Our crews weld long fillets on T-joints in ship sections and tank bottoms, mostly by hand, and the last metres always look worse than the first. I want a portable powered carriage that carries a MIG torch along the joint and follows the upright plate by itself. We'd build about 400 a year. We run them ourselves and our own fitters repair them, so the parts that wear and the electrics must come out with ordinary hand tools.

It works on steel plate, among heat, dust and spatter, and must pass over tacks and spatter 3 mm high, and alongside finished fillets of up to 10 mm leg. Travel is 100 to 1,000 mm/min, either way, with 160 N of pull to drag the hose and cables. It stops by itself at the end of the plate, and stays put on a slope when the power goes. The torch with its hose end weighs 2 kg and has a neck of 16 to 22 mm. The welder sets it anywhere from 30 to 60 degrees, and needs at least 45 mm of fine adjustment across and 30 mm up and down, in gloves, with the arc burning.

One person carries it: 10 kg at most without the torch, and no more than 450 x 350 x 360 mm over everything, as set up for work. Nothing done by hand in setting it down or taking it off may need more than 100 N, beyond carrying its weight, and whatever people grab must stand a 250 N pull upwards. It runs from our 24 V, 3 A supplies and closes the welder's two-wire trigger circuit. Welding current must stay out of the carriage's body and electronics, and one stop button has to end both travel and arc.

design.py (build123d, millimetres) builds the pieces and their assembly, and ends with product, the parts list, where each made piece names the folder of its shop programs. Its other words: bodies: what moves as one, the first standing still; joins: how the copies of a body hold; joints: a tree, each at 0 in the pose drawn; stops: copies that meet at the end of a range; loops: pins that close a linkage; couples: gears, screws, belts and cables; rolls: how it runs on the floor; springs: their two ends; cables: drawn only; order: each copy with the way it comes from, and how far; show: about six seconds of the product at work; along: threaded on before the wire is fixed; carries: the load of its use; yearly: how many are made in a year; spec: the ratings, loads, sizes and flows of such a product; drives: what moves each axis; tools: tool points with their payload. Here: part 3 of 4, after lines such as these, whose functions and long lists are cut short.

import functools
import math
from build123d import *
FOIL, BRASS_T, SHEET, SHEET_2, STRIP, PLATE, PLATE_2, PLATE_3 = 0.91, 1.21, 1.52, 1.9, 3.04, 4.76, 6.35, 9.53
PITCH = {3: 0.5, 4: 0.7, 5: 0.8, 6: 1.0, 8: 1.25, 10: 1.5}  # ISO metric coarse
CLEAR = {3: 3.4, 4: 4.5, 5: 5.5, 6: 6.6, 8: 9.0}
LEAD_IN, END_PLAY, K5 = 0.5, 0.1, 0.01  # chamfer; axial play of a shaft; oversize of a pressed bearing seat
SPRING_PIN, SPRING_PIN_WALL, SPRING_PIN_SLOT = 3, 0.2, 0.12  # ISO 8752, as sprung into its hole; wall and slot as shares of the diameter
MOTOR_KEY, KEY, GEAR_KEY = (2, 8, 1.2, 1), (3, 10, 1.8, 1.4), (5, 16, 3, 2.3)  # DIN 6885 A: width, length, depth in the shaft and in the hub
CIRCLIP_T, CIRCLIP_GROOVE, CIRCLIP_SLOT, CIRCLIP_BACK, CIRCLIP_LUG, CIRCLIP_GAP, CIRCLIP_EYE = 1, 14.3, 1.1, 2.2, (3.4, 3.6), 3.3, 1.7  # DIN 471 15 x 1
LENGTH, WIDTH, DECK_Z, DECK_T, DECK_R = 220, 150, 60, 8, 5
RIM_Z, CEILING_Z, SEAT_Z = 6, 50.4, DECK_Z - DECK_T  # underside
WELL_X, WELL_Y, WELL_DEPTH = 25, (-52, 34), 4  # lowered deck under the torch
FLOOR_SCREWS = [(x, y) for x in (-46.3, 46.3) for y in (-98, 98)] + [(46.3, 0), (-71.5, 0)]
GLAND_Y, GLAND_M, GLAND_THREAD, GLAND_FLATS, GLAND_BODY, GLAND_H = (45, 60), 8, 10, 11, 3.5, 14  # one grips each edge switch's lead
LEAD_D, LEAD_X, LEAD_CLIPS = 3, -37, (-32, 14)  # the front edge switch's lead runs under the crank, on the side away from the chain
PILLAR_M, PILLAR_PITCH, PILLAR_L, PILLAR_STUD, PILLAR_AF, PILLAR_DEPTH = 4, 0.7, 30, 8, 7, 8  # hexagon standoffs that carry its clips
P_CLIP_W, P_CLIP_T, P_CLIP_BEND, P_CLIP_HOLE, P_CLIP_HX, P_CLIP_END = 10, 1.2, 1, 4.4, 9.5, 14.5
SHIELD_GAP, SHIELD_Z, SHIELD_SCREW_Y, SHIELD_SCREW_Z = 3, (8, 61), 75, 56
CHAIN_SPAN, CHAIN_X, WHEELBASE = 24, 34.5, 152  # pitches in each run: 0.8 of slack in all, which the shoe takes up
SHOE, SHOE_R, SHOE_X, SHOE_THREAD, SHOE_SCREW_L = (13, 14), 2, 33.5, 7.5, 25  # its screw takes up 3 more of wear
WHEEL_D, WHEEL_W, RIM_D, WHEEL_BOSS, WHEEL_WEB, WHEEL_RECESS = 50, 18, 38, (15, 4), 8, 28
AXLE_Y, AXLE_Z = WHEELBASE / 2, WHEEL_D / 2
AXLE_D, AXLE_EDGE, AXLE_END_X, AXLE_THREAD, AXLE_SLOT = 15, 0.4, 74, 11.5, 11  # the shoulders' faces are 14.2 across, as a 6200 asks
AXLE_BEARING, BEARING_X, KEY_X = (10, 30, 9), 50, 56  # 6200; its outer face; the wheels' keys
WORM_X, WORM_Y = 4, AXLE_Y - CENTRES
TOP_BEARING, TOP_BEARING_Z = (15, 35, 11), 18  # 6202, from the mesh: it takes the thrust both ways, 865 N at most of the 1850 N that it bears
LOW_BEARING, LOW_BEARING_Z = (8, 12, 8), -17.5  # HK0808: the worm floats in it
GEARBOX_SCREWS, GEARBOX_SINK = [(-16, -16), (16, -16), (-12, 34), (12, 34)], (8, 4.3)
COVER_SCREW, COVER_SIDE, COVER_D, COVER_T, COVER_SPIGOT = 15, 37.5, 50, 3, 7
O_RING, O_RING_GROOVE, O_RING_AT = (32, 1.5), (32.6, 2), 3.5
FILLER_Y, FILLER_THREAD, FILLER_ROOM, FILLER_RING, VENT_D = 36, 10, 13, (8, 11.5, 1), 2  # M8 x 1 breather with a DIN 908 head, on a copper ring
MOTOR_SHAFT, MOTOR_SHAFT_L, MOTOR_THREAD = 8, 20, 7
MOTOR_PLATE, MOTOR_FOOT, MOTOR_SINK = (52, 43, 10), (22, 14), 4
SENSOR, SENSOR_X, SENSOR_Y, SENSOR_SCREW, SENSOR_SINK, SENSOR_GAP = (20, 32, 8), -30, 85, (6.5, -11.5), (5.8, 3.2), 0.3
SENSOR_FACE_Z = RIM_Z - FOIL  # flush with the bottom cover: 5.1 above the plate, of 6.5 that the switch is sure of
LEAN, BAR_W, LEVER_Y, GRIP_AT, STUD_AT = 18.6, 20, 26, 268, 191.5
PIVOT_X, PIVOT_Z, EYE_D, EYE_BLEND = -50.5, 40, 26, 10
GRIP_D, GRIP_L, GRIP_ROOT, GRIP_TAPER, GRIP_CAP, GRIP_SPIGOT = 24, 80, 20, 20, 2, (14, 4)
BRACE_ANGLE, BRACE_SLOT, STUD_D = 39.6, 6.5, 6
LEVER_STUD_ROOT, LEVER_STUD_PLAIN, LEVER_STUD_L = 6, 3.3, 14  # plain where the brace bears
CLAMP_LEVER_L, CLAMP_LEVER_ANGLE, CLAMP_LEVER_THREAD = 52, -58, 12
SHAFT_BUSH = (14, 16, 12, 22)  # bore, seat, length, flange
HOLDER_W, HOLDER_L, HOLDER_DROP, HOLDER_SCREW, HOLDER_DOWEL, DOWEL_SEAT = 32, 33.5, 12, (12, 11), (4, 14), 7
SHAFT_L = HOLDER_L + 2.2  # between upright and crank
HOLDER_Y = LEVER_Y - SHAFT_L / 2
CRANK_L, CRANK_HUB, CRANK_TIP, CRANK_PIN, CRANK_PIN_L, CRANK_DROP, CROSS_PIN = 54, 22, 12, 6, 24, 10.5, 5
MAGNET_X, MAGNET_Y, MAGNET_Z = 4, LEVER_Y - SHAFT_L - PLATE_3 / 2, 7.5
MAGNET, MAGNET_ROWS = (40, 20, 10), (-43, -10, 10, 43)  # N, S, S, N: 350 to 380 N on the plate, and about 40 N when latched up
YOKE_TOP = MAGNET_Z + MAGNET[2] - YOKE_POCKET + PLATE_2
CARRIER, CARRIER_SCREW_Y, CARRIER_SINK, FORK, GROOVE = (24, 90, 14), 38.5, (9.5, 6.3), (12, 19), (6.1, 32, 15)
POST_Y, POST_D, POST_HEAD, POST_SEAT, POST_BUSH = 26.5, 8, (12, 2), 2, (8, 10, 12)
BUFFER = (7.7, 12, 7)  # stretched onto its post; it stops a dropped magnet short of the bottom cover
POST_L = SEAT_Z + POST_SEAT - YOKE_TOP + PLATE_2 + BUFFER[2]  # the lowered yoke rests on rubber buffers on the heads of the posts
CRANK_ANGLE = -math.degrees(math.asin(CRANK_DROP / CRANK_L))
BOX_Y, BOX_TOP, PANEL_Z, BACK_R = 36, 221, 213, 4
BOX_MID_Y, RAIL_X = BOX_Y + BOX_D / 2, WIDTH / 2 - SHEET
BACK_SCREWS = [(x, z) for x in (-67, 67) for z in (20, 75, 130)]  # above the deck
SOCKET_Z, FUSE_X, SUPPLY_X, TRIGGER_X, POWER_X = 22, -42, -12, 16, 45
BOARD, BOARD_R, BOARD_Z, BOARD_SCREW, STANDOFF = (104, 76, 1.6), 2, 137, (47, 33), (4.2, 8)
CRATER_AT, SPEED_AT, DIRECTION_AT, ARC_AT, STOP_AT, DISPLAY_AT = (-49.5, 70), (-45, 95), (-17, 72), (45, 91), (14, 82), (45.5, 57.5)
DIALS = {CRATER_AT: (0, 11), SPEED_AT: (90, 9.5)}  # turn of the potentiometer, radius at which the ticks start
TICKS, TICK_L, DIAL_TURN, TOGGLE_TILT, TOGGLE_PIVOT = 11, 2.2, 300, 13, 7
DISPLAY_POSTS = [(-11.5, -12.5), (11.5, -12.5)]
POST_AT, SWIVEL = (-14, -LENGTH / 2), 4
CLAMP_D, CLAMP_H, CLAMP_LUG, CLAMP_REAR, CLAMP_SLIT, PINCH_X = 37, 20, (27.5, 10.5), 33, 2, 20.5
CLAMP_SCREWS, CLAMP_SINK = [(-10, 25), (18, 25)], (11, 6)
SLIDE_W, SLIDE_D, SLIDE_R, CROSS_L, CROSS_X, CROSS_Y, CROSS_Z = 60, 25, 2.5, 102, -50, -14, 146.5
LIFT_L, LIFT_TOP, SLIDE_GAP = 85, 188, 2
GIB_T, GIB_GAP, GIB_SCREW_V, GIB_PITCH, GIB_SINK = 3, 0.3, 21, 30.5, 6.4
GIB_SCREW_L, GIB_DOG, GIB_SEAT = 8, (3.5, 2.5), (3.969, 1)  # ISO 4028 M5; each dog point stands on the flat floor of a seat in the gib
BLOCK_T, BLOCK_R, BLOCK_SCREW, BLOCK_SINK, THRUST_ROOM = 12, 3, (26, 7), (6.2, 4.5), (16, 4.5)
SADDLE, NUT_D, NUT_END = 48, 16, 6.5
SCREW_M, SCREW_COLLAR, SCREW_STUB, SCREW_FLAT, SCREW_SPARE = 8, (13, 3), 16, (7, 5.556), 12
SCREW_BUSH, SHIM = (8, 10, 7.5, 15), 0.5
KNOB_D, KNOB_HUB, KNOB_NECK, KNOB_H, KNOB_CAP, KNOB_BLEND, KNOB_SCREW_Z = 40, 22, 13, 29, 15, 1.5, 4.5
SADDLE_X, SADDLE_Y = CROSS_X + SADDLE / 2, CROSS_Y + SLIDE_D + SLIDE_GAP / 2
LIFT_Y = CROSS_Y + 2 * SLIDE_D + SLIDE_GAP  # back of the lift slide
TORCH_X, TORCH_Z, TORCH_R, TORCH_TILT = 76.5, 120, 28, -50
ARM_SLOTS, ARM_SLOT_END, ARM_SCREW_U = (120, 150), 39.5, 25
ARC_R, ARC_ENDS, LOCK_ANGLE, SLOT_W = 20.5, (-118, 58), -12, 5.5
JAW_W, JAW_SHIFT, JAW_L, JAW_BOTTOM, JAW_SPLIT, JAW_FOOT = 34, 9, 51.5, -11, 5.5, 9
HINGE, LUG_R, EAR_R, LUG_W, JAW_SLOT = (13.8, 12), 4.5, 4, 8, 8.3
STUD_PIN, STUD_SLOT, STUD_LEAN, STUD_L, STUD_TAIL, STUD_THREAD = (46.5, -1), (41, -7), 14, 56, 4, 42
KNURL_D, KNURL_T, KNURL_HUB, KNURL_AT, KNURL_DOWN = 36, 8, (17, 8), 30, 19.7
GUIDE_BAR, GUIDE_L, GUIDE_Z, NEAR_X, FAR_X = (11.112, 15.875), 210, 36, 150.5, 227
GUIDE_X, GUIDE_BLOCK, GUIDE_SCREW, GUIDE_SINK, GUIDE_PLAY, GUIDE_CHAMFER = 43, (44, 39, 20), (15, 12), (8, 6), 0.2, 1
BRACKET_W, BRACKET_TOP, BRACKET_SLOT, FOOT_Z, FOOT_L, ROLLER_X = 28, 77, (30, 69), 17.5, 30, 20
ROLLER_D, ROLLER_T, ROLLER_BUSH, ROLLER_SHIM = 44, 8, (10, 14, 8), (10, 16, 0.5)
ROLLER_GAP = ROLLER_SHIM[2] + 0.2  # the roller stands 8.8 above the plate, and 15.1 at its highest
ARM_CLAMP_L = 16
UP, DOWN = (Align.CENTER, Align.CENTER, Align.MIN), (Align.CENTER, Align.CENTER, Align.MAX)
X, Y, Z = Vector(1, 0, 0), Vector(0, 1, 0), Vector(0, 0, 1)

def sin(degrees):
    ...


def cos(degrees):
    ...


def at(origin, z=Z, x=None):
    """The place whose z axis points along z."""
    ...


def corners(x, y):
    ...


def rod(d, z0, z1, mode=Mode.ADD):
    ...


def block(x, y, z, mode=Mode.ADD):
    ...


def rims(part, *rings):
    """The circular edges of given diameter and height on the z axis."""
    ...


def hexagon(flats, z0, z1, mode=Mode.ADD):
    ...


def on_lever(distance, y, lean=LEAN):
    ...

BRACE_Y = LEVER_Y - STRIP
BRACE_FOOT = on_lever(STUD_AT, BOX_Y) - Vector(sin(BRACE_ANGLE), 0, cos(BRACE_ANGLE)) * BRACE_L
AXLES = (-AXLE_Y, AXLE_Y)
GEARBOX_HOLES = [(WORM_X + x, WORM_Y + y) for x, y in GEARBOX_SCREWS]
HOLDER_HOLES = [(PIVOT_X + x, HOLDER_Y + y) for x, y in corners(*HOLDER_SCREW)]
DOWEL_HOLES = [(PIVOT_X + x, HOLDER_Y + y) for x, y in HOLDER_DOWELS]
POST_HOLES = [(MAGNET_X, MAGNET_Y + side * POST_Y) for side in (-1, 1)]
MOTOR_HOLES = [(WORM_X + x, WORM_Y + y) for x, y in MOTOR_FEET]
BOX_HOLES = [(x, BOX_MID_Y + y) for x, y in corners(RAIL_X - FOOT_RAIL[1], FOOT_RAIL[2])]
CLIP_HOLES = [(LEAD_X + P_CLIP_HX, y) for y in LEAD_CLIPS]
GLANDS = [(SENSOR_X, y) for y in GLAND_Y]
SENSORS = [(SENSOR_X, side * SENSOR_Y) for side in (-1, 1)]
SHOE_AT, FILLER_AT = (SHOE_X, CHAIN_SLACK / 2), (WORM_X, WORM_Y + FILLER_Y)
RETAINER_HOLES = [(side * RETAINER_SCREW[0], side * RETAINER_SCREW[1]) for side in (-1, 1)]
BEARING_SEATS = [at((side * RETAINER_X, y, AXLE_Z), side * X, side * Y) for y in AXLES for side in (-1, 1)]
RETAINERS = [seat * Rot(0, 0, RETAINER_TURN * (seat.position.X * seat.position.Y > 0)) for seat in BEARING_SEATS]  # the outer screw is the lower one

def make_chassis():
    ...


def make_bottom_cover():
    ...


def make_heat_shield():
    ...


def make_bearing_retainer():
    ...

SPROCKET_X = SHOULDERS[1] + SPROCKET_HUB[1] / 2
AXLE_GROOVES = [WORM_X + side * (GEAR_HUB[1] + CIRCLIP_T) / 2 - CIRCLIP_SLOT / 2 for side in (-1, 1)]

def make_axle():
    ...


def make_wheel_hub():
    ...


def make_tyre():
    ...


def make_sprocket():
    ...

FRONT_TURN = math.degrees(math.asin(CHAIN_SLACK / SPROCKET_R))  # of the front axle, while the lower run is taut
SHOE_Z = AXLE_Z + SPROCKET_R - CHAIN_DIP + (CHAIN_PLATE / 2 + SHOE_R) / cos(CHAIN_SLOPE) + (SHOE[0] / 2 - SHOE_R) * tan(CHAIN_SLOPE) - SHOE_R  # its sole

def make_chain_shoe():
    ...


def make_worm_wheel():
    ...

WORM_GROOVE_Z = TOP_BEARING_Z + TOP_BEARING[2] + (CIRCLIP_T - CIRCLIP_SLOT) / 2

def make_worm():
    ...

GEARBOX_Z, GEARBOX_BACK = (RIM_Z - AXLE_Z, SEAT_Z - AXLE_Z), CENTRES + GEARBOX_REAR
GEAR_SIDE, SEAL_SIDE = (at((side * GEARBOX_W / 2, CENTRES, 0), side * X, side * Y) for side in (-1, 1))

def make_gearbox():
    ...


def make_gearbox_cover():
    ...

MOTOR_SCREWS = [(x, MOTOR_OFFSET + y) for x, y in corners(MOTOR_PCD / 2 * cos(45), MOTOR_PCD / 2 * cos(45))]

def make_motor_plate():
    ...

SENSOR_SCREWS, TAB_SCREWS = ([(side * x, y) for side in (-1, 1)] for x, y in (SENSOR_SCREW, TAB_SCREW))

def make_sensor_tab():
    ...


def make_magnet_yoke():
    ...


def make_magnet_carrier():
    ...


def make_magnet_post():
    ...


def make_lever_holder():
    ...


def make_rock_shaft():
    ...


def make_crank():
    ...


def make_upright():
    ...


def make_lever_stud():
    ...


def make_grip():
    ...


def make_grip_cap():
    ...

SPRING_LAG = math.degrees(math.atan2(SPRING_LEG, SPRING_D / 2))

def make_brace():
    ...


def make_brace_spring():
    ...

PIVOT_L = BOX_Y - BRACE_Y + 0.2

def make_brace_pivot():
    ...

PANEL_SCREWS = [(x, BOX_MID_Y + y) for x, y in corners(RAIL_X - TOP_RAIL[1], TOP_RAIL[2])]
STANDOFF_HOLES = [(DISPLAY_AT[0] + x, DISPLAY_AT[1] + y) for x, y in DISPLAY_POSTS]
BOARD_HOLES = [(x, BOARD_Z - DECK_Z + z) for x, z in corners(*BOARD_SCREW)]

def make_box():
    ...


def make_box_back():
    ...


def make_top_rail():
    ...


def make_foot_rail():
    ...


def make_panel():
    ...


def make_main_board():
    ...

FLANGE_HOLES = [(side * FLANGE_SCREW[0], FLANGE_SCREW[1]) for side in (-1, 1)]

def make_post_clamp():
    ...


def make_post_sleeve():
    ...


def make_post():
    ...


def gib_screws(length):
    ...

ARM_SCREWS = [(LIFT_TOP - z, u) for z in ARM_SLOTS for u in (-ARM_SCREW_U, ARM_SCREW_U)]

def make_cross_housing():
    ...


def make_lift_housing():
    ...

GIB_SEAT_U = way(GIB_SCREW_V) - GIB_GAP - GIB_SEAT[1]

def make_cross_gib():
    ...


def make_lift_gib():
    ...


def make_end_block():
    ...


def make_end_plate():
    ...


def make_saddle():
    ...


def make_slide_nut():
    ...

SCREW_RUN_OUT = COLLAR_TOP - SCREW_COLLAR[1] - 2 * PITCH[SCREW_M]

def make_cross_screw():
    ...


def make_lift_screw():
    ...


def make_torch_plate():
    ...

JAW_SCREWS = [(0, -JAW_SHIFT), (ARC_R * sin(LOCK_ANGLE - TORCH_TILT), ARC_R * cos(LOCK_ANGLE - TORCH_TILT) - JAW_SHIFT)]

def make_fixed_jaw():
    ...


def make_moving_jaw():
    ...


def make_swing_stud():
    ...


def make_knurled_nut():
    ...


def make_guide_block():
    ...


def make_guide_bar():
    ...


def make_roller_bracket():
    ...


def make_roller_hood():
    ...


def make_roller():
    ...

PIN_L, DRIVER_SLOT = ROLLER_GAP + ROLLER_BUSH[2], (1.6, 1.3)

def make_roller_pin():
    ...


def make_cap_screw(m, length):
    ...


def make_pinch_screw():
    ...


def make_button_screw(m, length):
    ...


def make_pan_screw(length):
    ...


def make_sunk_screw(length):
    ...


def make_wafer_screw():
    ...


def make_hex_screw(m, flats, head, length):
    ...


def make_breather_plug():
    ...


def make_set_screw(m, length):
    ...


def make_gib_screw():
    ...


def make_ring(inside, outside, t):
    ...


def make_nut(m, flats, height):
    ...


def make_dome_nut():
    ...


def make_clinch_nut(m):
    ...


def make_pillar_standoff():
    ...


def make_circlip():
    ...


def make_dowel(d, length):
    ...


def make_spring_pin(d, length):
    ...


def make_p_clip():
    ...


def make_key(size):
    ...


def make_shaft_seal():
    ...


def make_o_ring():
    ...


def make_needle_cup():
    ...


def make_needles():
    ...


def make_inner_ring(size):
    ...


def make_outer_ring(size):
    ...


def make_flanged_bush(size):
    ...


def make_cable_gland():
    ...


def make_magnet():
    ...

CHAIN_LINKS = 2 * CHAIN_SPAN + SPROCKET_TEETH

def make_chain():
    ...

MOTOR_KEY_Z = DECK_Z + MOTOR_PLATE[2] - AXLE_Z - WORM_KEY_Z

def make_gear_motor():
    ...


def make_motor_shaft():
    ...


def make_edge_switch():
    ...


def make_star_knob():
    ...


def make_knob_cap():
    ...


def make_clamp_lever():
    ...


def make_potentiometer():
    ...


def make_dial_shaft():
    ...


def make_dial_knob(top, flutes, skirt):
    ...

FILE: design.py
def make_toggle():
    with BuildPart() as body:
        block((-14.5, 14.5), (-9.5, 9.5), (-20, 0))
        for x, y in [(x, y) for x in (-9.5, 0, 9.5) for y in (-5.25, 5.25)]:
            block((x - 0.4, x + 0.4), (y - 3.15, y + 3.15), (-28, -20))
        rod(12, 0, TOGGLE_PIVOT + 1)
        rod(8.1, TOGGLE_PIVOT - 4.05, TOGGLE_PIVOT + 1, Mode.SUBTRACT)
    return body.part


def make_toggle_boot():
    with BuildPart() as boot:  # its nut is moulded in
        hexagon(17, SHEET, 4)
        for z in (4, 6.2):
            rod(20.5, z, z + 1.6)
        rod(18, 4, 7.8)
        with Locations((0, 0, 7.8)):
            Cone(8, 6.5, 2.6, align=UP)
        rod(12, SHEET, TOGGLE_PIVOT + 1, Mode.SUBTRACT)
        Hole(5.3)
    return boot.part


def make_toggle_lever():
    with BuildPart() as lever:  # in its rubber sleeve
        with BuildSketch(Plane.XZ):
            with BuildLine():
                CenterArc((0, 0), 4, -90, 130)
                Polyline((4 * cos(40), 4 * sin(40)), (4.3, 3.6), (3.3, 15.5))
                RadiusArc((3.3, 15.5), (0, 18.8), -3.3)
                Line((0, 18.8), (0, -4))
            make_face()
        revolve(axis=Axis.Z)
    return lever.part


STOP_TAGS = [(-4, -3), (-4, 3), (4, -3), (4, 3)]  # two poles


def make_stop_switch():
    with BuildPart() as body:
        rod(16, -24, SHEET)
        rod(21, SHEET, SHEET + 1.5)
        for x, y in STOP_TAGS:
            block((x - 0.25, x + 0.25), (y - 1.4, y + 1.4), (-31, -24))
        rod(12.1, -6, SHEET + 1.5, Mode.SUBTRACT)
    return body.part


STOP_TRAVEL = 2


def make_stop_button():
    with BuildPart() as button:
        rod(20, SHEET + 1.5 + STOP_TRAVEL, 9.5)
        fillet(rims(button, (20, 9.5)), 1.5)
        rod(12, -3, 6)
    return button.part


DISPLAY_DROP = STANDOFF[1] - SHEET


def make_display():
    with BuildPart() as display:
        block((-14.5, 14.5), (-16, 14), (-DISPLAY_DROP - 1.6, -DISPLAY_DROP))
        block((-7, 7), (-11.5, 11.5), (-DISPLAY_DROP, 0.8))
        block((-5, 7), (7, 13), (-DISPLAY_DROP - 8.6, -DISPLAY_DROP - 1.6))  # four-way socket
        with BuildSketch(Plane.XY.offset(0.8)):
            with GridLocations(0, 7.5, 1, 3):
                with GridLocations(4.2, 0, 3, 1):
                    Rectangle(0.8, 3.2)
                with GridLocations(4.2, 4.4, 2, 2):
                    Rectangle(3.2, 0.8)
        extrude(amount=-0.3, mode=Mode.SUBTRACT)
        with Locations(*DISPLAY_POSTS):
            Hole(3.2 / 2)
    return display.part


def make_socket(pins):
    with BuildPart() as socket:  # GX16
        rod(16, -7.5, 11.5)
        rod(19, -2.5, 0)
        rod(13.2, 1, 11.5, Mode.SUBTRACT)
        block((-1.1, 1.1), (6, 7.2), (1, 11.5), Mode.SUBTRACT)  # keyway
        with PolarLocations(3.8, pins, 90 + 180 / pins):
            rod(2, -12, 9.5)
    return socket.part


def make_fuse_holder():
    with BuildPart() as holder:
        rod(12, -26, SHEET)
        rod(15, SHEET, SHEET + 3)
        rod(12, SHEET, SHEET + 10)  # screw cap
        block((-0.6, 0.6), (-6, 6), (SHEET + 8.5, SHEET + 10), Mode.SUBTRACT)
        for x in (-4, 4):
            block((x - 0.25, x + 0.25), (-1.4, 1.4), (-32, -26))
    return holder.part


# ================================================================ places
GEAR = Pos(WORM_X, WORM_Y, AXLE_Z)
MOTOR = at((WORM_X, WORM_Y, DECK_Z + MOTOR_PLATE[2]), -Z, -X)
MOTOR_SHAFT_AT = MOTOR * Rot(0, 0, 90)
COVER = GEAR * GEAR_SIDE
FILLER = Pos(*FILLER_AT, SEAT_Z)
CLIP_Z = SEAT_Z - PILLAR_L
AXLE_AT = [at((0, y, AXLE_Z), X, -Z) * Rot(0, 0, turn) for y, turn in zip(AXLES, (-FRONT_TURN, 0))]
HUBS = [axle * at((0, 0, side * BEARING_X), side * Z, X) for axle in AXLE_AT for side in (-1, 1)]
SENSOR_AT = [Pos(x, y, SENSOR_FACE_Z) * Rot(0, 0, 180 * (y < 0)) for x, y in SENSORS]
YOKE_AT = Pos(MAGNET_X, MAGNET_Y, YOKE_TOP)
LEVER_WAY, CRANK_WAY, BRACE_WAY = (Vector(sin(a), 0, cos(a)) for a in (LEAN, 90 - CRANK_ANGLE, BRACE_ANGLE))
CRANK_AT = at((PIVOT_X, LEVER_Y - SHAFT_L, PIVOT_Z), -Y, CRANK_WAY)
GRIP = at(on_lever(GRIP_AT, LEVER_Y), -Y, X)
LEVER_STUD = at(on_lever(STUD_AT, BRACE_Y - 1.5), -Y, (cos(CLAMP_LEVER_ANGLE), 0, sin(CLAMP_LEVER_ANGLE)))
BRACE_PIVOT = at(BRACE_FOOT, -Y, X)
BACK = at((0, LENGTH / 2, DECK_Z), -Y, X)
BOARD_AT = at((0, LENGTH / 2 - STANDOFF[1], BOARD_Z), -Y, X)
PANEL = Pos(0, 0, PANEL_Z - SHEET)
DIAL_PLACES = [PANEL * Pos(centre) * Rot(0, 0, turn) for centre, (turn, _) in DIALS.items()]
TOGGLES = [PANEL * Pos(DIRECTION_AT) * Rot(0, 0, 90), PANEL * Pos(ARC_AT), at((POWER_X, LENGTH / 2 - SHEET, DECK_Z + SOCKET_Z), Y, Z)]
TOGGLE_TILTS = (0, TOGGLE_TILT, 0)  # direction, arc and power; the last is in the back
SOCKETS = [at((x, LENGTH / 2 - SHEET, DECK_Z + SOCKET_Z), Y, -X) for x in (SUPPLY_X, TRIGGER_X, FUSE_X)]
POST = Pos(*POST_AT, DECK_Z)
HEAD = Pos(*POST_AT, 0) * Rot(0, 0, SWIVEL)  # all that the post carries is placed from here
CROSS = HEAD * Pos(CROSS_X, CROSS_Y, CROSS_Z)
LIFT = HEAD * at((SADDLE_X, LIFT_Y, LIFT_TOP), -X, -Z)

SLIDES = [(CROSS, CROSS_L), (LIFT, LIFT_L)]
KNOB_ENDS = [slide * at((0, SLIDE_D / 2, 0), -X, Z) for slide, _ in SLIDES]
FAR_ENDS = [slide * at((length, SLIDE_D / 2, 0), X, Z) for slide, length in SLIDES]
SCREWS = [end * Rot(0, 0, turn) for end, turn in zip(KNOB_ENDS, (114, 96))]
KNOBS = [screw * Pos(0, 0, BLOCK_T + SHIM + END_PLAY) for screw in SCREWS]
TORCH = HEAD * at((TORCH_X, LIFT_Y + PLATE, TORCH_Z), -Y, X)
JAW = HEAD * at((TORCH_X, LIFT_Y + PLATE, TORCH_Z), (cos(TORCH_TILT), 0, sin(TORCH_TILT)), Y) * Pos(0, 0, JAW_SHIFT)
TILT_SCREWS = [JAW * at((-PLATE, n, t), -X) for n, t in JAW_SCREWS]
STUD = JAW * at((*STUD_PIN, 0), (sin(STUD_LEAN), cos(STUD_LEAN), 0), Z)
GUIDES = [at((GUIDE_X, side * LENGTH / 2, GUIDE_Z), side * Y, X) for side in (-1, 1)]
ARMS = [Pos(x, side * (LENGTH / 2 + GUIDE_BAR[0] / 2), GUIDE_Z) for x, side in ((NEAR_X, -1), (FAR_X, 1))]
FEET = [arm * Pos(ROLLER_X, 0, FOOT_Z - GUIDE_Z) for arm in ARMS]
SHIELD_SCREWS = [at((WIDTH / 2, side * SHIELD_SCREW_Y, SHIELD_SCREW_Z), X) for side in (-1, 1)]
ARM_WASHERS = [LIFT * at((x, -PLATE, u), -Y) for x, u in ARM_SCREWS]


def lifted(z):
    return Pos(0, 0, z)


def each(part, places, z=0):
    return [place * lifted(z) * part for place in places]


def spots(frame, xy, z, out=Z):
    return [frame * at((x, y, z), out) for x, y in xy]


def key_in(shaft, key, d, z):
    return shaft * at((d / 2 - key[2], 0, z), X, Z)


if __name__ == "__main__":
    floor = Pos()
    assembly = Compound(children=[
        floor * make_chassis(),  # Chassis-1
        lifted(RIM_Z - FOIL) * make_bottom_cover(),  # Bottom cover-1
        *each(make_wafer_screw(), spots(floor, FLOOR_SCREWS, RIM_Z - FOIL, -Z)),  # Bottom screw
        at((WIDTH / 2 + SHIELD_GAP, 0, 0), X, Y) * make_heat_shield(),  # Heat shield-1
        *each(make_ring(4.3, 8, SHIELD_GAP), SHIELD_SCREWS),  # Shield spacer
        *each(make_ring(4.3, 15, 1), SHIELD_SCREWS, SHIELD_GAP + SHEET),  # Shield washer
        *each(make_button_screw(4, 12), SHIELD_SCREWS, SHIELD_GAP + SHEET + 1),  # Shield screw
        *each(make_cable_gland(), spots(floor, GLANDS, DECK_Z)),  # Cable gland
        *each(make_pillar_standoff(), spots(floor, CLIP_HOLES, SEAT_Z, -Z)),  # Clip pillar
        *each(make_p_clip(), [at((LEAD_X, y, CLIP_Z), -Z, X) for y in LEAD_CLIPS]),  # Cable clip
        *each(make_button_screw(4, 8), spots(floor, CLIP_HOLES, CLIP_Z - 2 * P_CLIP_T - 0.2, -Z)),  # Cable clip screw

        *each(make_axle(), AXLE_AT),  # Axle
        *each(make_outer_ring(AXLE_BEARING), BEARING_SEATS, -AXLE_BEARING[2] - END_PLAY),  # Axle bearing
        *each(make_inner_ring(AXLE_BEARING), BEARING_SEATS, -AXLE_BEARING[2] - END_PLAY),  # Axle bearing inner ring
        *each(make_bearing_retainer(), RETAINERS),  # Bearing retainer
        *each(make_sunk_screw(10), [p for seat in RETAINERS for p in spots(seat, RETAINER_HOLES, STRIP)]),  # Retainer screw
        *each(make_key(KEY), [key_in(hub, KEY, AXLE_BEARING[0], KEY_X - BEARING_X) for hub in HUBS]),  # Wheel key
        *each(make_wheel_hub(), HUBS),  # Wheel hub
        *each(make_tyre(), HUBS),  # Tyre
        *each(make_ring(10.2, 18.1, 2.2), HUBS, WHEEL_BOSS[1] + WHEEL_WEB),  # Wheel spring washer
        *each(make_nut(10, 16, 8.4), HUBS, WHEEL_BOSS[1] + WHEEL_WEB + 2.2),  # Wheel nut
        *each(make_key(KEY), [key_in(axle, KEY, AXLE_BEARING[0], SPROCKET_X) for axle in AXLE_AT]),  # Sprocket key
        *each(make_sprocket(), AXLE_AT, CHAIN_X),  # Sprocket
        at((CHAIN_X, 0, AXLE_Z), X, Y) * make_chain(),  # Chain-1
        Pos(*SHOE_AT, SHOE_Z) * make_chain_shoe(),  # Chain shoe-1
        Pos(*SHOE_AT, SHOE_Z + SHOE[1] - SHOE_THREAD + 1.5 * PITCH[6] + SHOE_SCREW_L) * make_set_screw(6, SHOE_SCREW_L),  # Shoe screw-1
        Pos(*SHOE_AT, DECK_Z - WELL_DEPTH) * make_nut(6, 10, 3),  # Shoe nut-1

        GEAR * make_gearbox(),  # Gearbox-1
        COVER * make_gearbox_cover(),  # Gearbox cover-1
        COVER * lifted(-O_RING_AT) * make_o_ring(),  # Cover O-ring-1
        *each(make_sunk_screw(8), spots(COVER, corners(COVER_SCREW, COVER_SCREW), COVER_T)),  # Gearbox cover screw
        *each(make_shaft_seal(), [COVER * at((0, 0, COVER_T), -Z), GEAR * SEAL_SIDE * at((0, 0, 0), -Z)]),  # Axle seal
        FILLER * make_ring(*FILLER_RING),  # Filler ring-1
        FILLER * lifted(FILLER_RING[2]) * make_breather_plug(),  # Breather plug-1
        *each(make_cap_screw(4, 10), spots(floor, GEARBOX_HOLES, DECK_Z - GEARBOX_SINK[1])),  # Gearbox screw
        key_in(AXLE_AT[1], GEAR_KEY, AXLE_D, WORM_X) * make_key(GEAR_KEY),  # Gear key-1
        AXLE_AT[1] * lifted(WORM_X) * make_worm_wheel(),  # Worm wheel-1
        *each(make_circlip(), [AXLE_AT[1] * lifted(x) for x in AXLE_GROOVES] + [GEAR * lifted(WORM_GROOVE_Z)], (CIRCLIP_SLOT - CIRCLIP_T) / 2),  # Circlip
        GEAR * Rot(0, 0, 90) * make_worm(),  # Worm-1
        GEAR * lifted(LOW_BEARING_Z) * make_needle_cup(),  # Lower worm bearing-1
        GEAR * lifted(LOW_BEARING_Z) * make_needles(),  # Lower worm bearing needles-1
        GEAR * lifted(TOP_BEARING_Z) * make_outer_ring(TOP_BEARING),  # Upper worm bearing-1
        GEAR * lifted(TOP_BEARING_Z) * make_inner_ring(TOP_BEARING),  # Upper worm bearing inner ring-1
        Pos(WORM_X, WORM_Y, DECK_Z) * make_motor_plate(),  # Motor plate-1
        *each(make_cap_screw(4, 18), spots(floor, MOTOR_HOLES, DECK_Z + MOTOR_PLATE[2])),  # Motor plate screw
        MOTOR * make_gear_motor(),  # Gear motor-1
        MOTOR_SHAFT_AT * make_motor_shaft(),  # Motor shaft-1
        key_in(MOTOR_SHAFT_AT, MOTOR_KEY, MOTOR_SHAFT, MOTOR_KEY_Z) * make_key(MOTOR_KEY),  # Motor key-1
        *each(make_cap_screw(3, 12), spots(MOTOR, MOTOR_SCREWS, MOTOR_PLATE[2] - MOTOR_SINK)),  # Motor screw
        *each(make_sensor_tab(), SENSOR_AT, SENSOR[2]),  # Sensor tab
        *each(make_sunk_screw(10), [p for sensor in SENSOR_AT for p in spots(sensor, TAB_SCREWS, SENSOR[2], -Z)]),  # Tab screw
        *each(make_edge_switch(), SENSOR_AT),  # Edge switch
        *each(make_cap_screw(3, 8), [p for sensor in SENSOR_AT for p in spots(sensor, SENSOR_SCREWS, SENSOR_SINK[1], -Z)]),  # Edge switch screw

        *each(make_magnet(), [Pos(MAGNET_X, MAGNET_Y + y, MAGNET_Z) for y in MAGNET_ROWS]),  # Magnet
        YOKE_AT * lifted(-PLATE_2) * make_magnet_yoke(),  # Magnet yoke-1
        YOKE_AT * make_magnet_carrier(),  # Magnet carrier-1
        *each(make_cap_screw(5, 12), spots(YOKE_AT, [(0, -CARRIER_SCREW_Y), (0, CARRIER_SCREW_Y)], CARRIER[2] - CARRIER_SINK[1])),  # Carrier screw
        *each(make_ring(*POST_BUSH), spots(floor, POST_HOLES, YOKE_TOP + (CARRIER[2] - POST_BUSH[2]) / 2)),  # Carrier bush
        *each(make_magnet_post(), spots(floor, POST_HOLES, SEAT_Z + POST_SEAT)),  # Magnet post
        *each(make_ring(*BUFFER), spots(floor, POST_HOLES, SEAT_Z + POST_SEAT - POST_L)),  # Magnet buffer
        *each(make_cap_screw(4, 12), spots(floor, POST_HOLES, DECK_Z)),  # Magnet post screw
        Pos(PIVOT_X, HOLDER_Y, PIVOT_Z) * make_lever_holder(),  # Lever holder-1
        *each(make_cap_screw(4, 16), spots(floor, HOLDER_HOLES, DECK_Z)),  # Holder screw
        *each(make_dowel(*HOLDER_DOWEL), spots(floor, DOWEL_HOLES, DECK_Z, -Z)),  # Holder dowel
        *each(make_flanged_bush(SHAFT_BUSH), [at((PIVOT_X, HOLDER_Y + side * HOLDER_L / 2, PIVOT_Z), side * Y) for side in (-1, 1)]),  # Shaft bush
        at(on_lever(0, LEVER_Y + PLATE_2), -Y, CRANK_WAY) * make_rock_shaft(),  # Rock shaft-1
        CRANK_AT * make_crank(),  # Crank-1
        CRANK_AT * at((0, -CRANK_HUB / 2, PLATE_3 / 2), -Y, Z) * make_spring_pin(CROSS_PIN, CRANK_HUB),  # Cross pin-1
        CRANK_AT * Pos(CRANK_L, 0, (PLATE_3 - CRANK_PIN_L) / 2) * make_dowel(CRANK_PIN, CRANK_PIN_L),  # Crank pin-1

        at(on_lever(0, LEVER_Y + PLATE_2), -Y, LEVER_WAY) * make_upright(),  # Upright-1
        GRIP * make_grip(),  # Grip-1
        GRIP * lifted(GRIP_L) * make_grip_cap(),  # Grip cap-1
        GRIP * lifted(GRIP_L + GRIP_CAP) * make_ring(8.4, 20, 1.6),  # Grip washer-1
        GRIP * lifted(GRIP_L + GRIP_CAP + 1.6) * make_cap_screw(8, 90),  # Grip screw-1
        at(BRACE_FOOT - Y * (BOX_Y - LEVER_Y), -Y, BRACE_WAY) * make_brace(),  # Brace-1
        at(on_lever(STUD_AT, BRACE_Y), -Y) * make_ring(6.4, 20, 1.5),  # Lever washer-1
        at(on_lever(STUD_AT, LEVER_Y), -Y) * make_lever_stud(),  # Lever stud-1
        LEVER_STUD * make_clamp_lever(),  # Clamp lever-1
        BRACE_PIVOT * make_brace_pivot(),  # Brace pivot-1
        BRACE_PIVOT * Rot(0, 0, -90 - SPRING_LAG) * make_brace_spring(),  # Brace spring-1
        BRACE_PIVOT * lifted(PIVOT_L) * make_ring(5.3, 13, 1),  # Pivot washer-1
        BRACE_PIVOT * lifted(PIVOT_L + 1) * make_cap_screw(5, 20),  # Pivot screw-1
        at(BRACE_FOOT + Y * SHEET, Y) * make_clinch_nut(5),  # Pivot nut-1

        Pos(0, BOX_Y, DECK_Z) * make_box(),  # Box-1
        *each(make_foot_rail(), [at((side * RAIL_X, BOX_MID_Y, DECK_Z), Z, -side * X) for side in (-1, 1)]),  # Foot rail
        *each(make_top_rail(), [at((side * RAIL_X, BOX_MID_Y, PANEL_Z - SHEET), -Z, -side * X) for side in (-1, 1)]),  # Top rail
        *each(make_clinch_nut(3), spots(floor, PANEL_SCREWS, PANEL_Z - SHEET - SHEET_2, -Z) + spots(BACK, BACK_SCREWS, 2 * SHEET)),  # Box nut
        *each(make_cap_screw(5, 10), spots(floor, BOX_HOLES, DECK_Z + SHEET_2)),  # Box screw
        BACK * make_box_back(),  # Box back-1
        *each(make_pan_screw(6), spots(BACK, BACK_SCREWS, 0, -Z)),  # Back screw
        *each(make_ring(3, *STANDOFF), spots(BACK, BOARD_HOLES, 0) + spots(floor, STANDOFF_HOLES, PANEL_Z, -Z)),  # Standoff
        BOARD_AT * make_main_board(),  # Main board-1
        *each(make_pan_screw(6), spots(BOARD_AT, corners(*BOARD_SCREW), BOARD[2]) + spots(PANEL, STANDOFF_HOLES, -DISPLAY_DROP - 1.6, -Z)),  # Board screw
        SOCKETS[0] * make_socket(3),  # Supply socket-1
        SOCKETS[1] * make_socket(2),  # Trigger socket-1
        *each(make_nut(16, 18, 2.6), SOCKETS[:2], SHEET),  # Socket nut
        SOCKETS[2] * make_fuse_holder(),  # Fuse holder-1
        SOCKETS[2] * lifted(-3) * make_nut(12, 14, 3),  # Fuse holder nut-1
        PANEL * make_panel(),  # Panel-1
        *each(make_pan_screw(6), spots(floor, PANEL_SCREWS, PANEL_Z)),  # Panel screw
        *each(make_potentiometer(), DIAL_PLACES),  # Potentiometer
        *each(make_nut(7, 10, 2), DIAL_PLACES, SHEET),  # Potentiometer nut
        *each(make_dial_shaft(), [PANEL * Pos(centre) for centre in DIALS]),  # Potentiometer shaft
        PANEL * Pos(CRATER_AT) * make_dial_knob(18, 12, 21),  # Crater dial-1
        PANEL * Pos(SPEED_AT) * make_dial_knob(21.5, 16, 0),  # Speed dial-1
        *each(make_toggle(), TOGGLES),  # Toggle switch
        *each(make_toggle_boot(), TOGGLES),  # Toggle boot
        *each(make_toggle_lever(), [toggle * lifted(TOGGLE_PIVOT) * Rot(0, tilt, 0) for toggle, tilt in zip(TOGGLES, TOGGLE_TILTS)]),  # Toggle lever
        PANEL * Pos(STOP_AT) * make_stop_switch(),  # Stop switch-1
        PANEL * at(STOP_AT, -Z, Y) * make_nut(16, 18, 2.6),  # Stop switch nut-1
        PANEL * Pos(STOP_AT) * make_stop_button(),  # Stop button-1
        PANEL * Pos(DISPLAY_AT) * make_display(),  # Display-1

        POST * make_post_clamp(),  # Post clamp-1
        *each(make_cap_screw(6, 22), spots(POST, CLAMP_SCREWS, CLAMP_H - CLAMP_SINK[1])),  # Post clamp screw
        POST * at((PINCH_X, -CLAMP_LUG[1], CLAMP_H / 2), -Y) * make_pinch_screw(),  # Pinch screw-1
        POST * make_post_sleeve(),  # Post sleeve-1
        HEAD * lifted(CROSS_Z - SLIDE_W / 2) * make_post(),  # Post-1
        *each(make_cap_screw(5, 16), spots(HEAD, FLANGE_HOLES, CROSS_Z - SLIDE_W / 2 - PLATE_2, -Z)),  # Flange screw
        CROSS * make_cross_housing(),  # Cross housing-1
        LIFT * make_lift_housing(),  # Lift housing-1
        CROSS * make_cross_gib(),  # Cross gib-1
        LIFT * make_lift_gib(),  # Lift gib-1
        *each(make_gib_screw(), [slide * Pos(x, GIB_SCREW_V, GIB_SEAT_U) for slide, length in SLIDES for x in gib_screws(length)], GIB_SCREW_L),  # Gib screw
        HEAD * Pos(SADDLE_X, SADDLE_Y, CROSS_Z) * make_saddle(),  # Saddle-1
        *each(make_slide_nut(), [slide * at((x, SLIDE_D / 2, 0), Y, X) for slide, x in ((CROSS, SADDLE / 2), (LIFT, LIFT_TOP - CROSS_Z))]),  # Slide nut
        *each(make_end_block(), KNOB_ENDS),  # End block
        *each(make_cap_screw(3, 16), [p for end in KNOB_ENDS for p in spots(end, corners(*BLOCK_SCREW), BLOCK_T - BLOCK_SINK[1])]),  # End block screw
        *each(make_end_plate(), FAR_ENDS),  # End plate
        *each(make_button_screw(3, 8), [p for end in FAR_ENDS for p in spots(end, corners(*BLOCK_SCREW), SHEET_2)]),  # End plate screw
        *each(make_flanged_bush(SCREW_BUSH), [end * at((0, 0, THRUST_ROOM[1]), -Z) for end in KNOB_ENDS]),  # Screw bush
        SCREWS[0] * make_cross_screw(),  # Cross screw-1
        SCREWS[1] * make_lift_screw(),  # Lift screw-1
        *each(make_ring(8, 14, SHIM), KNOB_ENDS, BLOCK_T + END_PLAY),  # Knob shim
        *each(make_star_knob(), KNOBS),  # Star knob
        *each(make_knob_cap(), KNOBS),  # Knob cap
        *each(make_set_screw(4, 6), [knob * at((SCREW_FLAT[0] - SCREW_M / 2 + 6, 0, KNOB_SCREW_Z), X) for knob in KNOBS]),  # Knob screw

        TORCH * make_torch_plate(),  # Torch plate-1
        *each(make_ring(5.3, 10, 1), ARM_WASHERS),  # Plate washer
        *each(make_cap_screw(5, 14), ARM_WASHERS, 1),  # Plate screw
        *each(make_ring(5.3, 13, 1), TILT_SCREWS),  # Tilt washer
        *each(make_ring(5.1, 9.2, 1.2), TILT_SCREWS, 1),  # Tilt spring washer
        *each(make_cap_screw(5, 16), TILT_SCREWS, 2.2),  # Tilt screw
        JAW * make_fixed_jaw(),  # Fixed jaw-1
        JAW * make_moving_jaw(),  # Moving jaw-1
        *each(make_spring_pin(SPRING_PIN, 32), [JAW * Pos(HINGE), JAW * Pos(STUD_PIN)], 16),  # Jaw pin
        STUD * make_swing_stud(),  # Swing stud-1
        STUD * lifted(KNURL_AT) * make_knurled_nut(),  # Knurled nut-1

        *each(make_guide_block(), GUIDES),  # Guide block
        *each(make_cap_screw(4, 20), [p for guide in GUIDES for p in spots(guide, corners(*GUIDE_SCREW), GUIDE_BLOCK[2] - GUIDE_SINK[1])]),  # Guide block screw
        *each(make_hex_screw(6, 10, 4, ARM_CLAMP_L), GUIDES, GUIDE_BAR[0] + ARM_CLAMP_L),  # Arm clamp screw
        *each(make_guide_bar(), ARMS),  # Guide bar
        *each(make_roller_bracket(), ARMS, FOOT_Z - GUIDE_Z),  # Roller bracket
        *each(make_ring(6.4, 11, 1.6), [arm * at((STRIP, 0, 0), X) for arm in ARMS]),  # Bracket washer
        *each(make_hex_screw(6, 10, 4, 16), [arm * at((STRIP + 1.6, 0, 0), X) for arm in ARMS]),  # Bracket screw
        *each(make_roller_pin(), FEET),  # Roller pin
        *each(make_ring(*ROLLER_SHIM), FEET, -ROLLER_SHIM[2]),  # Roller shim
        *each(make_roller(), FEET, -ROLLER_GAP),  # Roller
        *each(make_ring(*ROLLER_BUSH), FEET, -PIN_L),  # Roller bush
        *each(make_roller_hood(), FEET, STRIP),  # Roller hood
        *each(make_dome_nut(), FEET, STRIP + BRASS_T),  # Dome nut
    ])


# ================================================================ product
def copies(name, *numbers):
    return [f"{name}-{n}" for n in numbers]


def up_to(name, count):
    return copies(name, *range(1, count + 1))


def ones(*names, number=1):
    return [f"{name}-{number}" for name in names]


def point(place, *offset):
    return [round(v, 3) + 0.0 for v in (place * Pos(*offset)).position]


def toward(place, *offset):
    return [round(v, 5) + 0.0 for v in (place * Pos(*offset)).position - place.position]


def made(name, material, finish, **more):
    return {name: {"folder": name.lower().replace(" ", "_"), "material": material, "finish": finish, **more}}


def bought(name, what, finish=None, material=None, grams=None, **more):
    told = {"finish": finish, "material": material, "grams": grams}
    return {name: {"bought": what, **{key: value for key, value in told.items() if value}, **more}}


def thread(male, d, start, end, pitch=None):
    return {"male": male, "d": d, "pitch": pitch or PITCH[d], "from": list(start), "to": list(end)}


def along_z(male, d, z0, z1, pitch=None):
    return [thread(male, d, (0, 0, z0), (0, 0, z1), pitch)]


def joint(name, kind, on, place, axis=(0, 0, 1), **more):
    return {"name": name, "type": kind, "on": on, "moves": name, "at": point(place), "axis": toward(place, *axis), **more}


def put(names, way=None, travel=None, **more):
    step = {"put": [names] if isinstance(names, str) else names, **more}
    return step if way is None else {**step, "from": list(way), "travel": travel}


def group(name, *steps):
    return {"group": name, "steps": list(steps)}


ALU, STEEL, SHEET_STEEL, TURNING_STEEL = "aluminium 6061-T6", "mild steel S235", "steel DC01", "free-cutting steel 11SMnPb30"
ZINC, ANODISED, BLACK_COAT, ORANGE = "zinc steel", "anodised aluminium", "black paint", "#d2661e anodised aluminium"
MOTOR_NAME = "spur gear motor 42 mm, offset keyed shaft, 24 V, 140 rpm, 1.3 N m, with encoder"
NEEDLE_NAME, KEY_NAME = "drawn cup needle bearing HK0808, 8 x 12 x 8", "parallel key DIN6885 A 3 x 3 x 10, steel C45"
POT_NAME = "rotary potentiometer 16 mm, 10k linear, D shaft, M7"
TOGGLE_NAME = "toggle switch M12, on-off-on, DPDT, 10 A 250 V, with rubber boot"
STOP_NAME = "stop push button 16 mm, latching, 3 A, two normally closed poles with positive opening"
KNOB_NAME = "five-lobe star knob 40 mm, polyamide with metal bush, 8 mm bore, set screw M4, with cap"

PIECES = {
    **made("Chassis", "aluminium A356", "cast aluminium"),
    **made("Bottom cover", "stainless steel 304", "stainless steel"),
    **made("Heat shield", "brass C260", "brass"),
    **made("Bearing retainer", STEEL, ZINC),
    **made("Axle", "steel C45", "steel"),
    **made("Wheel hub", ALU, "aluminium"),
    **made("Tyre", "rubber EPDM", "black rubber"),
    **made("Sprocket", "steel C45", "blackened steel"),
    **made("Chain shoe", "acetal (POM)", "white plastic"),
    **made("Worm wheel", "phosphor bronze", "bronze"),
    **made("Worm", "steel C45", "steel"),
    **made("Gearbox", ALU, "aluminium", threads=[thread(False, FILLER_RING[0], *[(0, FILLER_Y, GEARBOX_Z[1] - z) for z in (0, FILLER_THREAD)], 1)]),
    **made("Gearbox cover", ALU, "aluminium"),
    **made("Motor plate", ALU, "aluminium"),
    **made("Sensor tab", STEEL, ZINC),
    **made("Magnet yoke", STEEL, ZINC),
    **made("Magnet carrier", "steel C45", "blackened steel"),
    **made("Magnet post", "stainless steel 303", "stainless steel"),
    **made("Lever holder", ALU, "aluminium"),
    **made("Rock shaft", "structural steel S355", ZINC),
    **made("Crank", "structural steel S355", ZINC),
    **made("Upright", "structural steel S355", ZINC),
    **made("Grip", "stainless steel 303", "polished stainless steel"),
    **made("Grip cap", ALU, "black anodised aluminium"),
    **made("Brace", STEEL, ZINC),
    **made("Brace pivot", TURNING_STEEL, "blackened steel"),
    **made("Box", SHEET_STEEL, BLACK_COAT),
    **made("Box back", SHEET_STEEL, BLACK_COAT),
    **made("Foot rail", SHEET_STEEL, BLACK_COAT),
    **made("Top rail", SHEET_STEEL, BLACK_COAT),
    **made("Panel", "aluminium 5052-H32", "#4a4a50 anodised aluminium"),
    **made("Main board", "FR4", "green plastic"),
    **made("Post clamp", ALU, ANODISED),
    **made("Post sleeve", "phenolic laminate", "#6b3526 plastic"),
    **made("Post", ALU, ANODISED),
    **made("Cross housing", "aluminium 6063-T6", ANODISED),
    **made("Lift housing", "aluminium 6063-T6", ANODISED),
    **made("Cross gib", "brass C360", "blackened brass"),
    **made("Lift gib", "brass C360", "blackened brass"),
    **made("End block", ALU, ANODISED),
    **made("End plate", STEEL, "blackened steel"),
    **made("Saddle", ALU, "black anodised aluminium"),
    **made("Slide nut", "phosphor bronze", "bronze", threads=[thread(False, SCREW_M, (-NUT_D / 2, 0, 0), (NUT_D / 2, 0, 0))]),
    **made("Cross screw", TURNING_STEEL, "blackened steel", threads=along_z(True, SCREW_M, SCREW_SPARE - CROSS_L, SCREW_RUN_OUT)),
    **made("Lift screw", TURNING_STEEL, "blackened steel", threads=along_z(True, SCREW_M, SCREW_SPARE - LIFT_L, SCREW_RUN_OUT)),
    **made("Torch plate", STEEL, ZINC),
    **made("Fixed jaw", ALU, ORANGE),
    **made("Moving jaw", ALU, ORANGE),
    **made("Swing stud", TURNING_STEEL, ZINC, threads=along_z(True, 8, STUD_L, STUD_L - STUD_THREAD)),
    **made("Knurled nut", TURNING_STEEL, "blackened steel", threads=along_z(False, 8, 0, KNURL_HUB[1] + KNURL_T)),
    **made("Guide block", ALU, ANODISED),
    **made("Guide bar", STEEL, ZINC),
    **made("Roller bracket", STEEL, ZINC),
    **made("Roller hood", "brass C260", "brass"),
    **made("Roller", TURNING_STEEL, "#55555a steel"),
    **made("Roller pin", TURNING_STEEL, ZINC),
    **made("Lever stud", TURNING_STEEL, ZINC, threads=along_z(True, STUD_D, -LEVER_STUD_ROOT, 0) + along_z(True, STUD_D, LEVER_STUD_L, LEVER_STUD_PLAIN)),
    **made("Brace spring", "spring steel", "blackened steel"),

    **bought("Bottom screw", "wafer head socket screw M3 x 6, head 6 x 0.8, stainless", "stainless steel", "stainless steel", 0.45, threads=along_z(True, 3, 0, -6)),
    **bought("Shield spacer", "aluminium round spacer M4 x 3, plain, outside 8", "aluminium", "aluminium", 0.3),
    **bought("Shield washer", "large washer M4, 15 x 1, zinc steel", ZINC, "steel", 1.3),
    **bought("Shield screw", "ISO7380 M4x12", ZINC),

    **bought("Cable gland", "brass cable gland M8 x 1.25, long thread, cable 2.5 to 3.5 mm, IP68", "nickel", "brass", 9, threads=along_z(True, GLAND_M, 0, -GLAND_THREAD)),
    **bought("Clip pillar", "male-female hexagon standoff M4 x 30 + 8, 7 across flats, brass", "brass", "brass", 10.82,
             threads=along_z(True, PILLAR_M, -1.5 * PILLAR_PITCH, -PILLAR_STUD) + along_z(False, PILLAR_M, PILLAR_L, PILLAR_L - PILLAR_DEPTH)),
    **bought("Cable clip", "nylon P-clip 3 mm, 10 wide, M4, black", "black plastic", "pa6", 0.5, flexible=True),
    **bought("Cable clip screw", "ISO7380 M4x8"),
    **bought("Axle bearing", "BEARING 6200"),
    **bought("Axle bearing inner ring", "BEARING 6200"),
    **bought("Retainer screw", "ISO10642 M3x10"),
    **bought("Wheel key", KEY_NAME, "steel", "steel", 0.66),
    **bought("Wheel spring washer", "spring lock washer M10, DIN 127 B, 10.2 x 18.1 x 2.2", ZINC, "spring steel", 2.6),
    **bought("Wheel nut", "ISO4032 M10"),
    **bought("Sprocket key", KEY_NAME, "steel", "steel", 0.66),
    **bought("Chain", f"roller chain 04C-1, simplex, {CHAIN_LINKS} pitches, with connecting link", "steel", "steel", 53),
    **bought("Shoe screw", f"ISO4026 M6x{SHOE_SCREW_L}"),
    **bought("Shoe nut", "ISO4035 M6"),
    **bought("Cover O-ring", "ORING 32x1.5"),
    **bought("Gearbox cover screw", "ISO10642 M3x8"),
    **bought("Axle seal", "rotary shaft seal 15 x 26 x 7, type A, nbr", "black rubber", "rubber", 5.5),
    **bought("Filler ring", "flat sealing ring DIN 7603 8 x 11.5 x 1, copper, for M8", "copper", "copper", 0.45),
    **bought("Breather plug", "gearbox breather plug M8 x 1 with sintered filter, steel, hexagon socket 4", ZINC, "steel", 5, threads=along_z(True, 8, -1.5, -8, 1)),
    **bought("Gearbox screw", "ISO4762 M4x10"),
    **bought("Gear key", "parallel key DIN6885 A 5 x 5 x 16, steel C45", "steel", "steel", 2.93),
    **bought("Circlip", "shaft circlip DIN 471 15 x 1, groove 14.3 x 1.1", "blackened steel", "spring steel", 0.72),
    **bought("Lower worm bearing", NEEDLE_NAME, "steel", "steel", 1.49),
    **bought("Lower worm bearing needles", NEEDLE_NAME, "steel", "steel", 1.22),
    **bought("Upper worm bearing", "BEARING 6202"),
    **bought("Upper worm bearing inner ring", "BEARING 6202"),
    **bought("Motor plate screw", "ISO4762 M4x18"),
    **bought("Gear motor", MOTOR_NAME, "steel", "steel", 400, threads=[thread(False, 3, (x, y, 0), (x, y, -MOTOR_THREAD)) for x, y in MOTOR_SCREWS]),
    **bought("Motor shaft", MOTOR_NAME, "steel", "steel", 11),
    **bought("Motor key", "parallel key DIN6885 A 2 x 2 x 8, steel C45", "steel", "steel", 0.24),
    **bought("Motor screw", "ISO4762 M3x12"),
    **bought("Tab screw", "ISO10642 M3x10"),
    **bought("Edge switch", "flat inductive proximity switch 32 x 20 x 8, metal case, 8 mm range, flush, weld-field immune, 24 V, NPN", "nickel", "zinc", 18),
    **bought("Edge switch screw", "ISO4762 M3x8"),
    **bought("Magnet", "neodymium block magnet 40 x 20 x 10, N42SH, nickel plated", "nickel", "neodymium magnet", 60),
    **bought("Carrier screw", "ISO4762 M5x12"),
    **bought("Carrier bush", "wrapped composite bush 8 x 10 x 12", "bronze", "steel", 2.5),
    **bought("Magnet buffer", "rubber buffer ring for an 8 mm rod, 12 x 7, polyurethane 98 Shore A", "#c98a2b rubber", "rubber", 0.56),
    **bought("Magnet post screw", "ISO4762 M4x12"),
    **bought("Holder screw", "ISO4762 M4x16"),
    **bought("Holder dowel", "ISO2338 4x14"),
    **bought("Shaft bush", "flanged plain bush 14 x 16 x 12, flange 22, plastic", "grey plastic", "pa6", 1.08),
    **bought("Cross pin", "slotted spring pin ISO 8752 5 x 22, heavy duty, 17.54 kN", "blackened steel", "spring steel", 2),
    **bought("Crank pin", "ISO2338 6x24"),
    **bought("Grip washer", "large washer M8, 20 x 1.6, zinc steel", ZINC, "steel", 3.2),
    **bought("Grip screw", "ISO4762 M8x90", ZINC),
    **bought("Lever washer", "large or penny washer M6, 20 x 1.5, zinc steel", ZINC, "steel", 3.3),
    **bought("Clamp lever", "adjustable clamping lever, M6 female, lever 52 mm, die-cast zinc", BLACK_COAT, "zinc", 45, threads=along_z(False, STUD_D, 0, CLAMP_LEVER_THREAD)),
    **bought("Pivot washer", "large washer M5, 13 x 1, zinc steel", ZINC, "steel", 0.9),
    **bought("Pivot screw", "ISO4762 M5x20"),
    **bought("Pivot nut", "CLINCH M5"),
    **bought("Box nut", "CLINCH M3"),
    **bought("Box screw", "ISO4762 M5x10"),
    **bought("Back screw", "ISO7045 M3x6"),
    **bought("Standoff", "STANDOFF M3x8"),
    **bought("Board screw", "ISO7045 M3x6"),
    **bought("Supply socket", "DC power inlet socket GX16, 3 pins, 24 V, 7 A", "nickel", "zinc", 9, threads=along_z(True, 16, 0, 11.5, 1)),
    **bought("Trigger socket", "GX aviation connector, 16 mm panel socket, 2 pins, 125 V, 7 A", "nickel", "zinc", 9, threads=along_z(True, 16, 0, 11.5, 1)),
    **bought("Socket nut", "panel nut M16 x 1", "nickel", "brass", 1.8, threads=along_z(False, 16, 0, 2.6, 1)),
    **bought("Fuse holder", "panel fuse holder M12 with fuse 5 x 20, 3.15 A slow", "black plastic", "plastic", 6, threads=along_z(True, 12, -10, SHEET, 1)),
    **bought("Fuse holder nut", "panel nut M12 x 1", "black plastic", "plastic", 0.4, threads=along_z(False, 12, 0, 3, 1)),
    **bought("Panel screw", "ISO7045 M3x6", ZINC),
    **bought("Potentiometer", POT_NAME, ZINC, "steel", 6, threads=along_z(True, 7, 0, 6, 0.75)),
    **bought("Potentiometer shaft", POT_NAME, "aluminium", "aluminium", 1.2),
    **bought("Potentiometer nut", "panel nut M7 x 0.75", ZINC, "steel", 0.7, threads=along_z(False, 7, 0, 2, 0.75)),
    **bought("Crater dial", "fluted control knob 17 mm with skirt, push-on for a 6 mm D shaft", "black plastic", "ABS", 3),
    **bought("Speed dial", "ribbed control knob 17 mm with cap, push-on for a 6 mm D shaft", "black plastic", "ABS", 3),
    **bought("Toggle switch", TOGGLE_NAME, "black plastic", "bakelite", 24, threads=along_z(True, 12, 0, TOGGLE_PIVOT + 1, 1)),
    **bought("Toggle lever", TOGGLE_NAME, "black rubber", "brass", 3),
    **bought("Toggle boot", "toggle switch sealing nut M12 x 1, rubber", "black rubber", "rubber", 4, threads=along_z(False, 12, SHEET, TOGGLE_PIVOT + 1, 1)),
    **bought("Stop switch", STOP_NAME, "chrome", "brass", 14, threads=along_z(True, 16, -12, SHEET, 1)),
    **bought("Stop button", STOP_NAME, "#c0281e plastic", "plastic", 2),
    **bought("Stop switch nut", "panel nut M16 x 1", "nickel", "brass", 1.8, threads=along_z(False, 16, 0, 2.6, 1)),
    **bought("Display", "three-digit LED display module 0.28 in, TM1637, 5 V 40 mA", "#8a8d90 plastic", "plastic", 6),
    **bought("Post clamp screw", "ISO4762 M6x22", ZINC),
    **bought("Pinch screw", "ISO4762 M8x25", ZINC),
    **bought("Flange screw", "ISO4762 M5x16", ZINC),
    **bought("Gib screw", "hexagon socket set screw with dog point, ISO 4028 M5 x 8", "blackened steel", "steel", 0.8, threads=along_z(True, 5, 0, GIB_DOG[1] - GIB_SCREW_L)),
    **bought("End block screw", "ISO4762 M3x16", ZINC),
    **bought("End plate screw", "ISO7380 M3x8", ZINC),
    **bought("Screw bush", "flanged plain bush 8 x 10 x 7.5, flange 15, plastic", "grey plastic", "pa6", 0.45),
    **bought("Knob shim", "shim ring 8 x 14 x 0.5, steel, DIN 988", "steel", "steel", 0.4),
    **bought("Star knob", KNOB_NAME, "black plastic", "pa6", 26, threads=[thread(False, 4, (SCREW_M / 2, 0, KNOB_SCREW_Z), (KNOB_HUB / 2, 0, KNOB_SCREW_Z))]),
    **bought("Knob cap", KNOB_NAME, "#2a62d8 plastic", "plastic", 0.4),
    **bought("Knob screw", "ISO4026 M4x6"),
    **bought("Plate washer", "ISO7089 M5"),
    **bought("Plate screw", "ISO4762 M5x14", ZINC),
    **bought("Tilt washer", "large washer M5, 13 x 1, zinc steel", ZINC, "steel", 0.9),
    **bought("Tilt spring washer", "spring lock washer M5, DIN 127 B, pressed flat", ZINC, "spring steel", 0.36),
    **bought("Tilt screw", "ISO4762 M5x16", ZINC),
    **bought("Jaw pin", "slotted spring pin ISO 8752 3 x 32, heavy duty, 6.32 kN", "blackened steel", "spring steel", 1.1, flexible=True),
    **bought("Guide block screw", "ISO4762 M4x20", ZINC),
    **bought("Arm clamp screw", f"ISO4017 M6x{ARM_CLAMP_L}", ZINC),
    **bought("Bracket washer", "small washer M6, ISO 7092, 11 x 1.6, zinc steel", ZINC, "steel", 0.8),
    **bought("Bracket screw", "ISO4017 M6x16", ZINC),
    **bought("Roller shim", "shim ring 10 x 16 x 0.5, steel, DIN 988", "steel", "steel", 0.5),
    **bought("Roller bush", "sintered bronze bush 10 x 14 x 8", "bronze", "sintered bronze", 4),
    **bought("Dome nut", "DIN1587 M8", ZINC),
}

ENDS = ((1, "front"), (2, "rear"))
SWITCHES = ((1, "direction switch"), (2, "arc switch"), (3, "power switch"))
WHEEL_PARTS = ("Axle bearing inner ring", "Wheel key", "Wheel hub", "Tyre", "Wheel spring washer", "Wheel nut")
BODIES = {
    "frame": ["Chassis-1"],
    "rear axle": ones("Axle", "Sprocket", "Sprocket key", number=2) + ones("Worm wheel", "Gear key") + up_to("Circlip", 2) + [c for name in WHEEL_PARTS for c in copies(name, 3, 4)],
    "front axle": ones("Axle", "Sprocket", "Sprocket key") + [c for name in WHEEL_PARTS for c in copies(name, 1, 2)],
    "worm": ones("Worm", "Lower worm bearing needles", "Upper worm bearing inner ring", "Motor shaft", "Motor key") + ["Circlip-3"],
    "handle": ones("Upright", "Rock shaft", "Crank", "Cross pin", "Crank pin", "Grip", "Grip cap", "Grip washer", "Grip screw", "Lever stud", "Lever washer"),
    "clamp lever": ["Clamp lever-1"],
    "brace": ["Brace-1"],
    "magnet": ones("Magnet carrier", "Magnet yoke") + up_to("Magnet", 4) + up_to("Carrier screw", 2) + up_to("Carrier bush", 2),
    "swivel": ones("Post", "Cross housing", "Cross gib", "End block", "End plate", "Screw bush") + up_to("Flange screw", 2) + up_to("Gib screw", 3)
    + up_to("End block screw", 4) + up_to("End plate screw", 4),
    "cross knob": ones("Cross screw", "Star knob", "Knob cap", "Knob screw", "Knob shim"),
    "cross slide": ["Saddle-1"] + up_to("Slide nut", 2),
    "lift slide": ones("Lift housing", "Lift gib") + ones("End block", "End plate", "Screw bush", number=2) + copies("Gib screw", 4, 5, 6)
    + [c for name in ("End block screw", "End plate screw") for c in copies(name, 5, 6, 7, 8)] + up_to("Plate washer", 4) + up_to("Plate screw", 4),
    "lift knob": ["Lift screw-1"] + ones("Star knob", "Knob cap", "Knob screw", "Knob shim", number=2),
    "torch reach": ["Torch plate-1"],
    "torch tilt": ["Fixed jaw-1", "Jaw pin-2"] + up_to("Tilt washer", 2) + up_to("Tilt spring washer", 2) + up_to("Tilt screw", 2),
    "jaw": ["Moving jaw-1", "Jaw pin-1"],
    "swing stud": ["Swing stud-1"],
    "knurled nut": ["Knurled nut-1"],
    **{f"{end} arm": ones("Guide bar", "Bracket washer", "Bracket screw", number=n) for n, end in ENDS},
    **{f"{end} bracket": ones("Roller bracket", "Roller pin", "Roller shim", "Roller hood", "Dome nut", number=n) for n, end in ENDS},
    **{f"{end} roller": ones("Roller", "Roller bush", number=n) for n, end in ENDS},
    **{f"{end} arm screw": [f"Arm clamp screw-{n}"] for n, end in ENDS},
    "crater dial": ["Potentiometer shaft-1", "Crater dial-1"],
    "speed dial": ["Potentiometer shaft-2", "Speed dial-1"],
    **{name: [f"Toggle lever-{n}"] for n, name in SWITCHES},
    "stop button": ["Stop button-1"],
}

ARM_IN, ARM_OUT = WIDTH / 2 + SHIELD_GAP + SHEET + 1.2, GUIDE_X + GUIDE_BLOCK[0] / 2 + GUIDE_L  # the roller meets the shield; the bar leaves its block
TILT_RANGE = [end - LOCK_ANGLE for end in ARC_ENDS]
REACH_RANGE = [SADDLE_X + ARM_SCREW_U - ARM_SLOT_END - (SLOT_W - 5) / 2, (SLOT_W - 5) / 2]
HEIGHT_RANGE = [GUIDE_Z - BRACKET_SLOT[1] - (CLEAR[6] - 6) / 2, GUIDE_Z - BRACKET_SLOT[0] + (CLEAR[6] - 6) / 2]
JOINTS = [
    joint("rear axle", "hinge", "frame", Pos(0, AXLE_Y, AXLE_Z), X),
    joint("front axle", "hinge", "frame", Pos(0, -AXLE_Y, AXLE_Z), X),
    joint("worm", "hinge", "frame", GEAR),
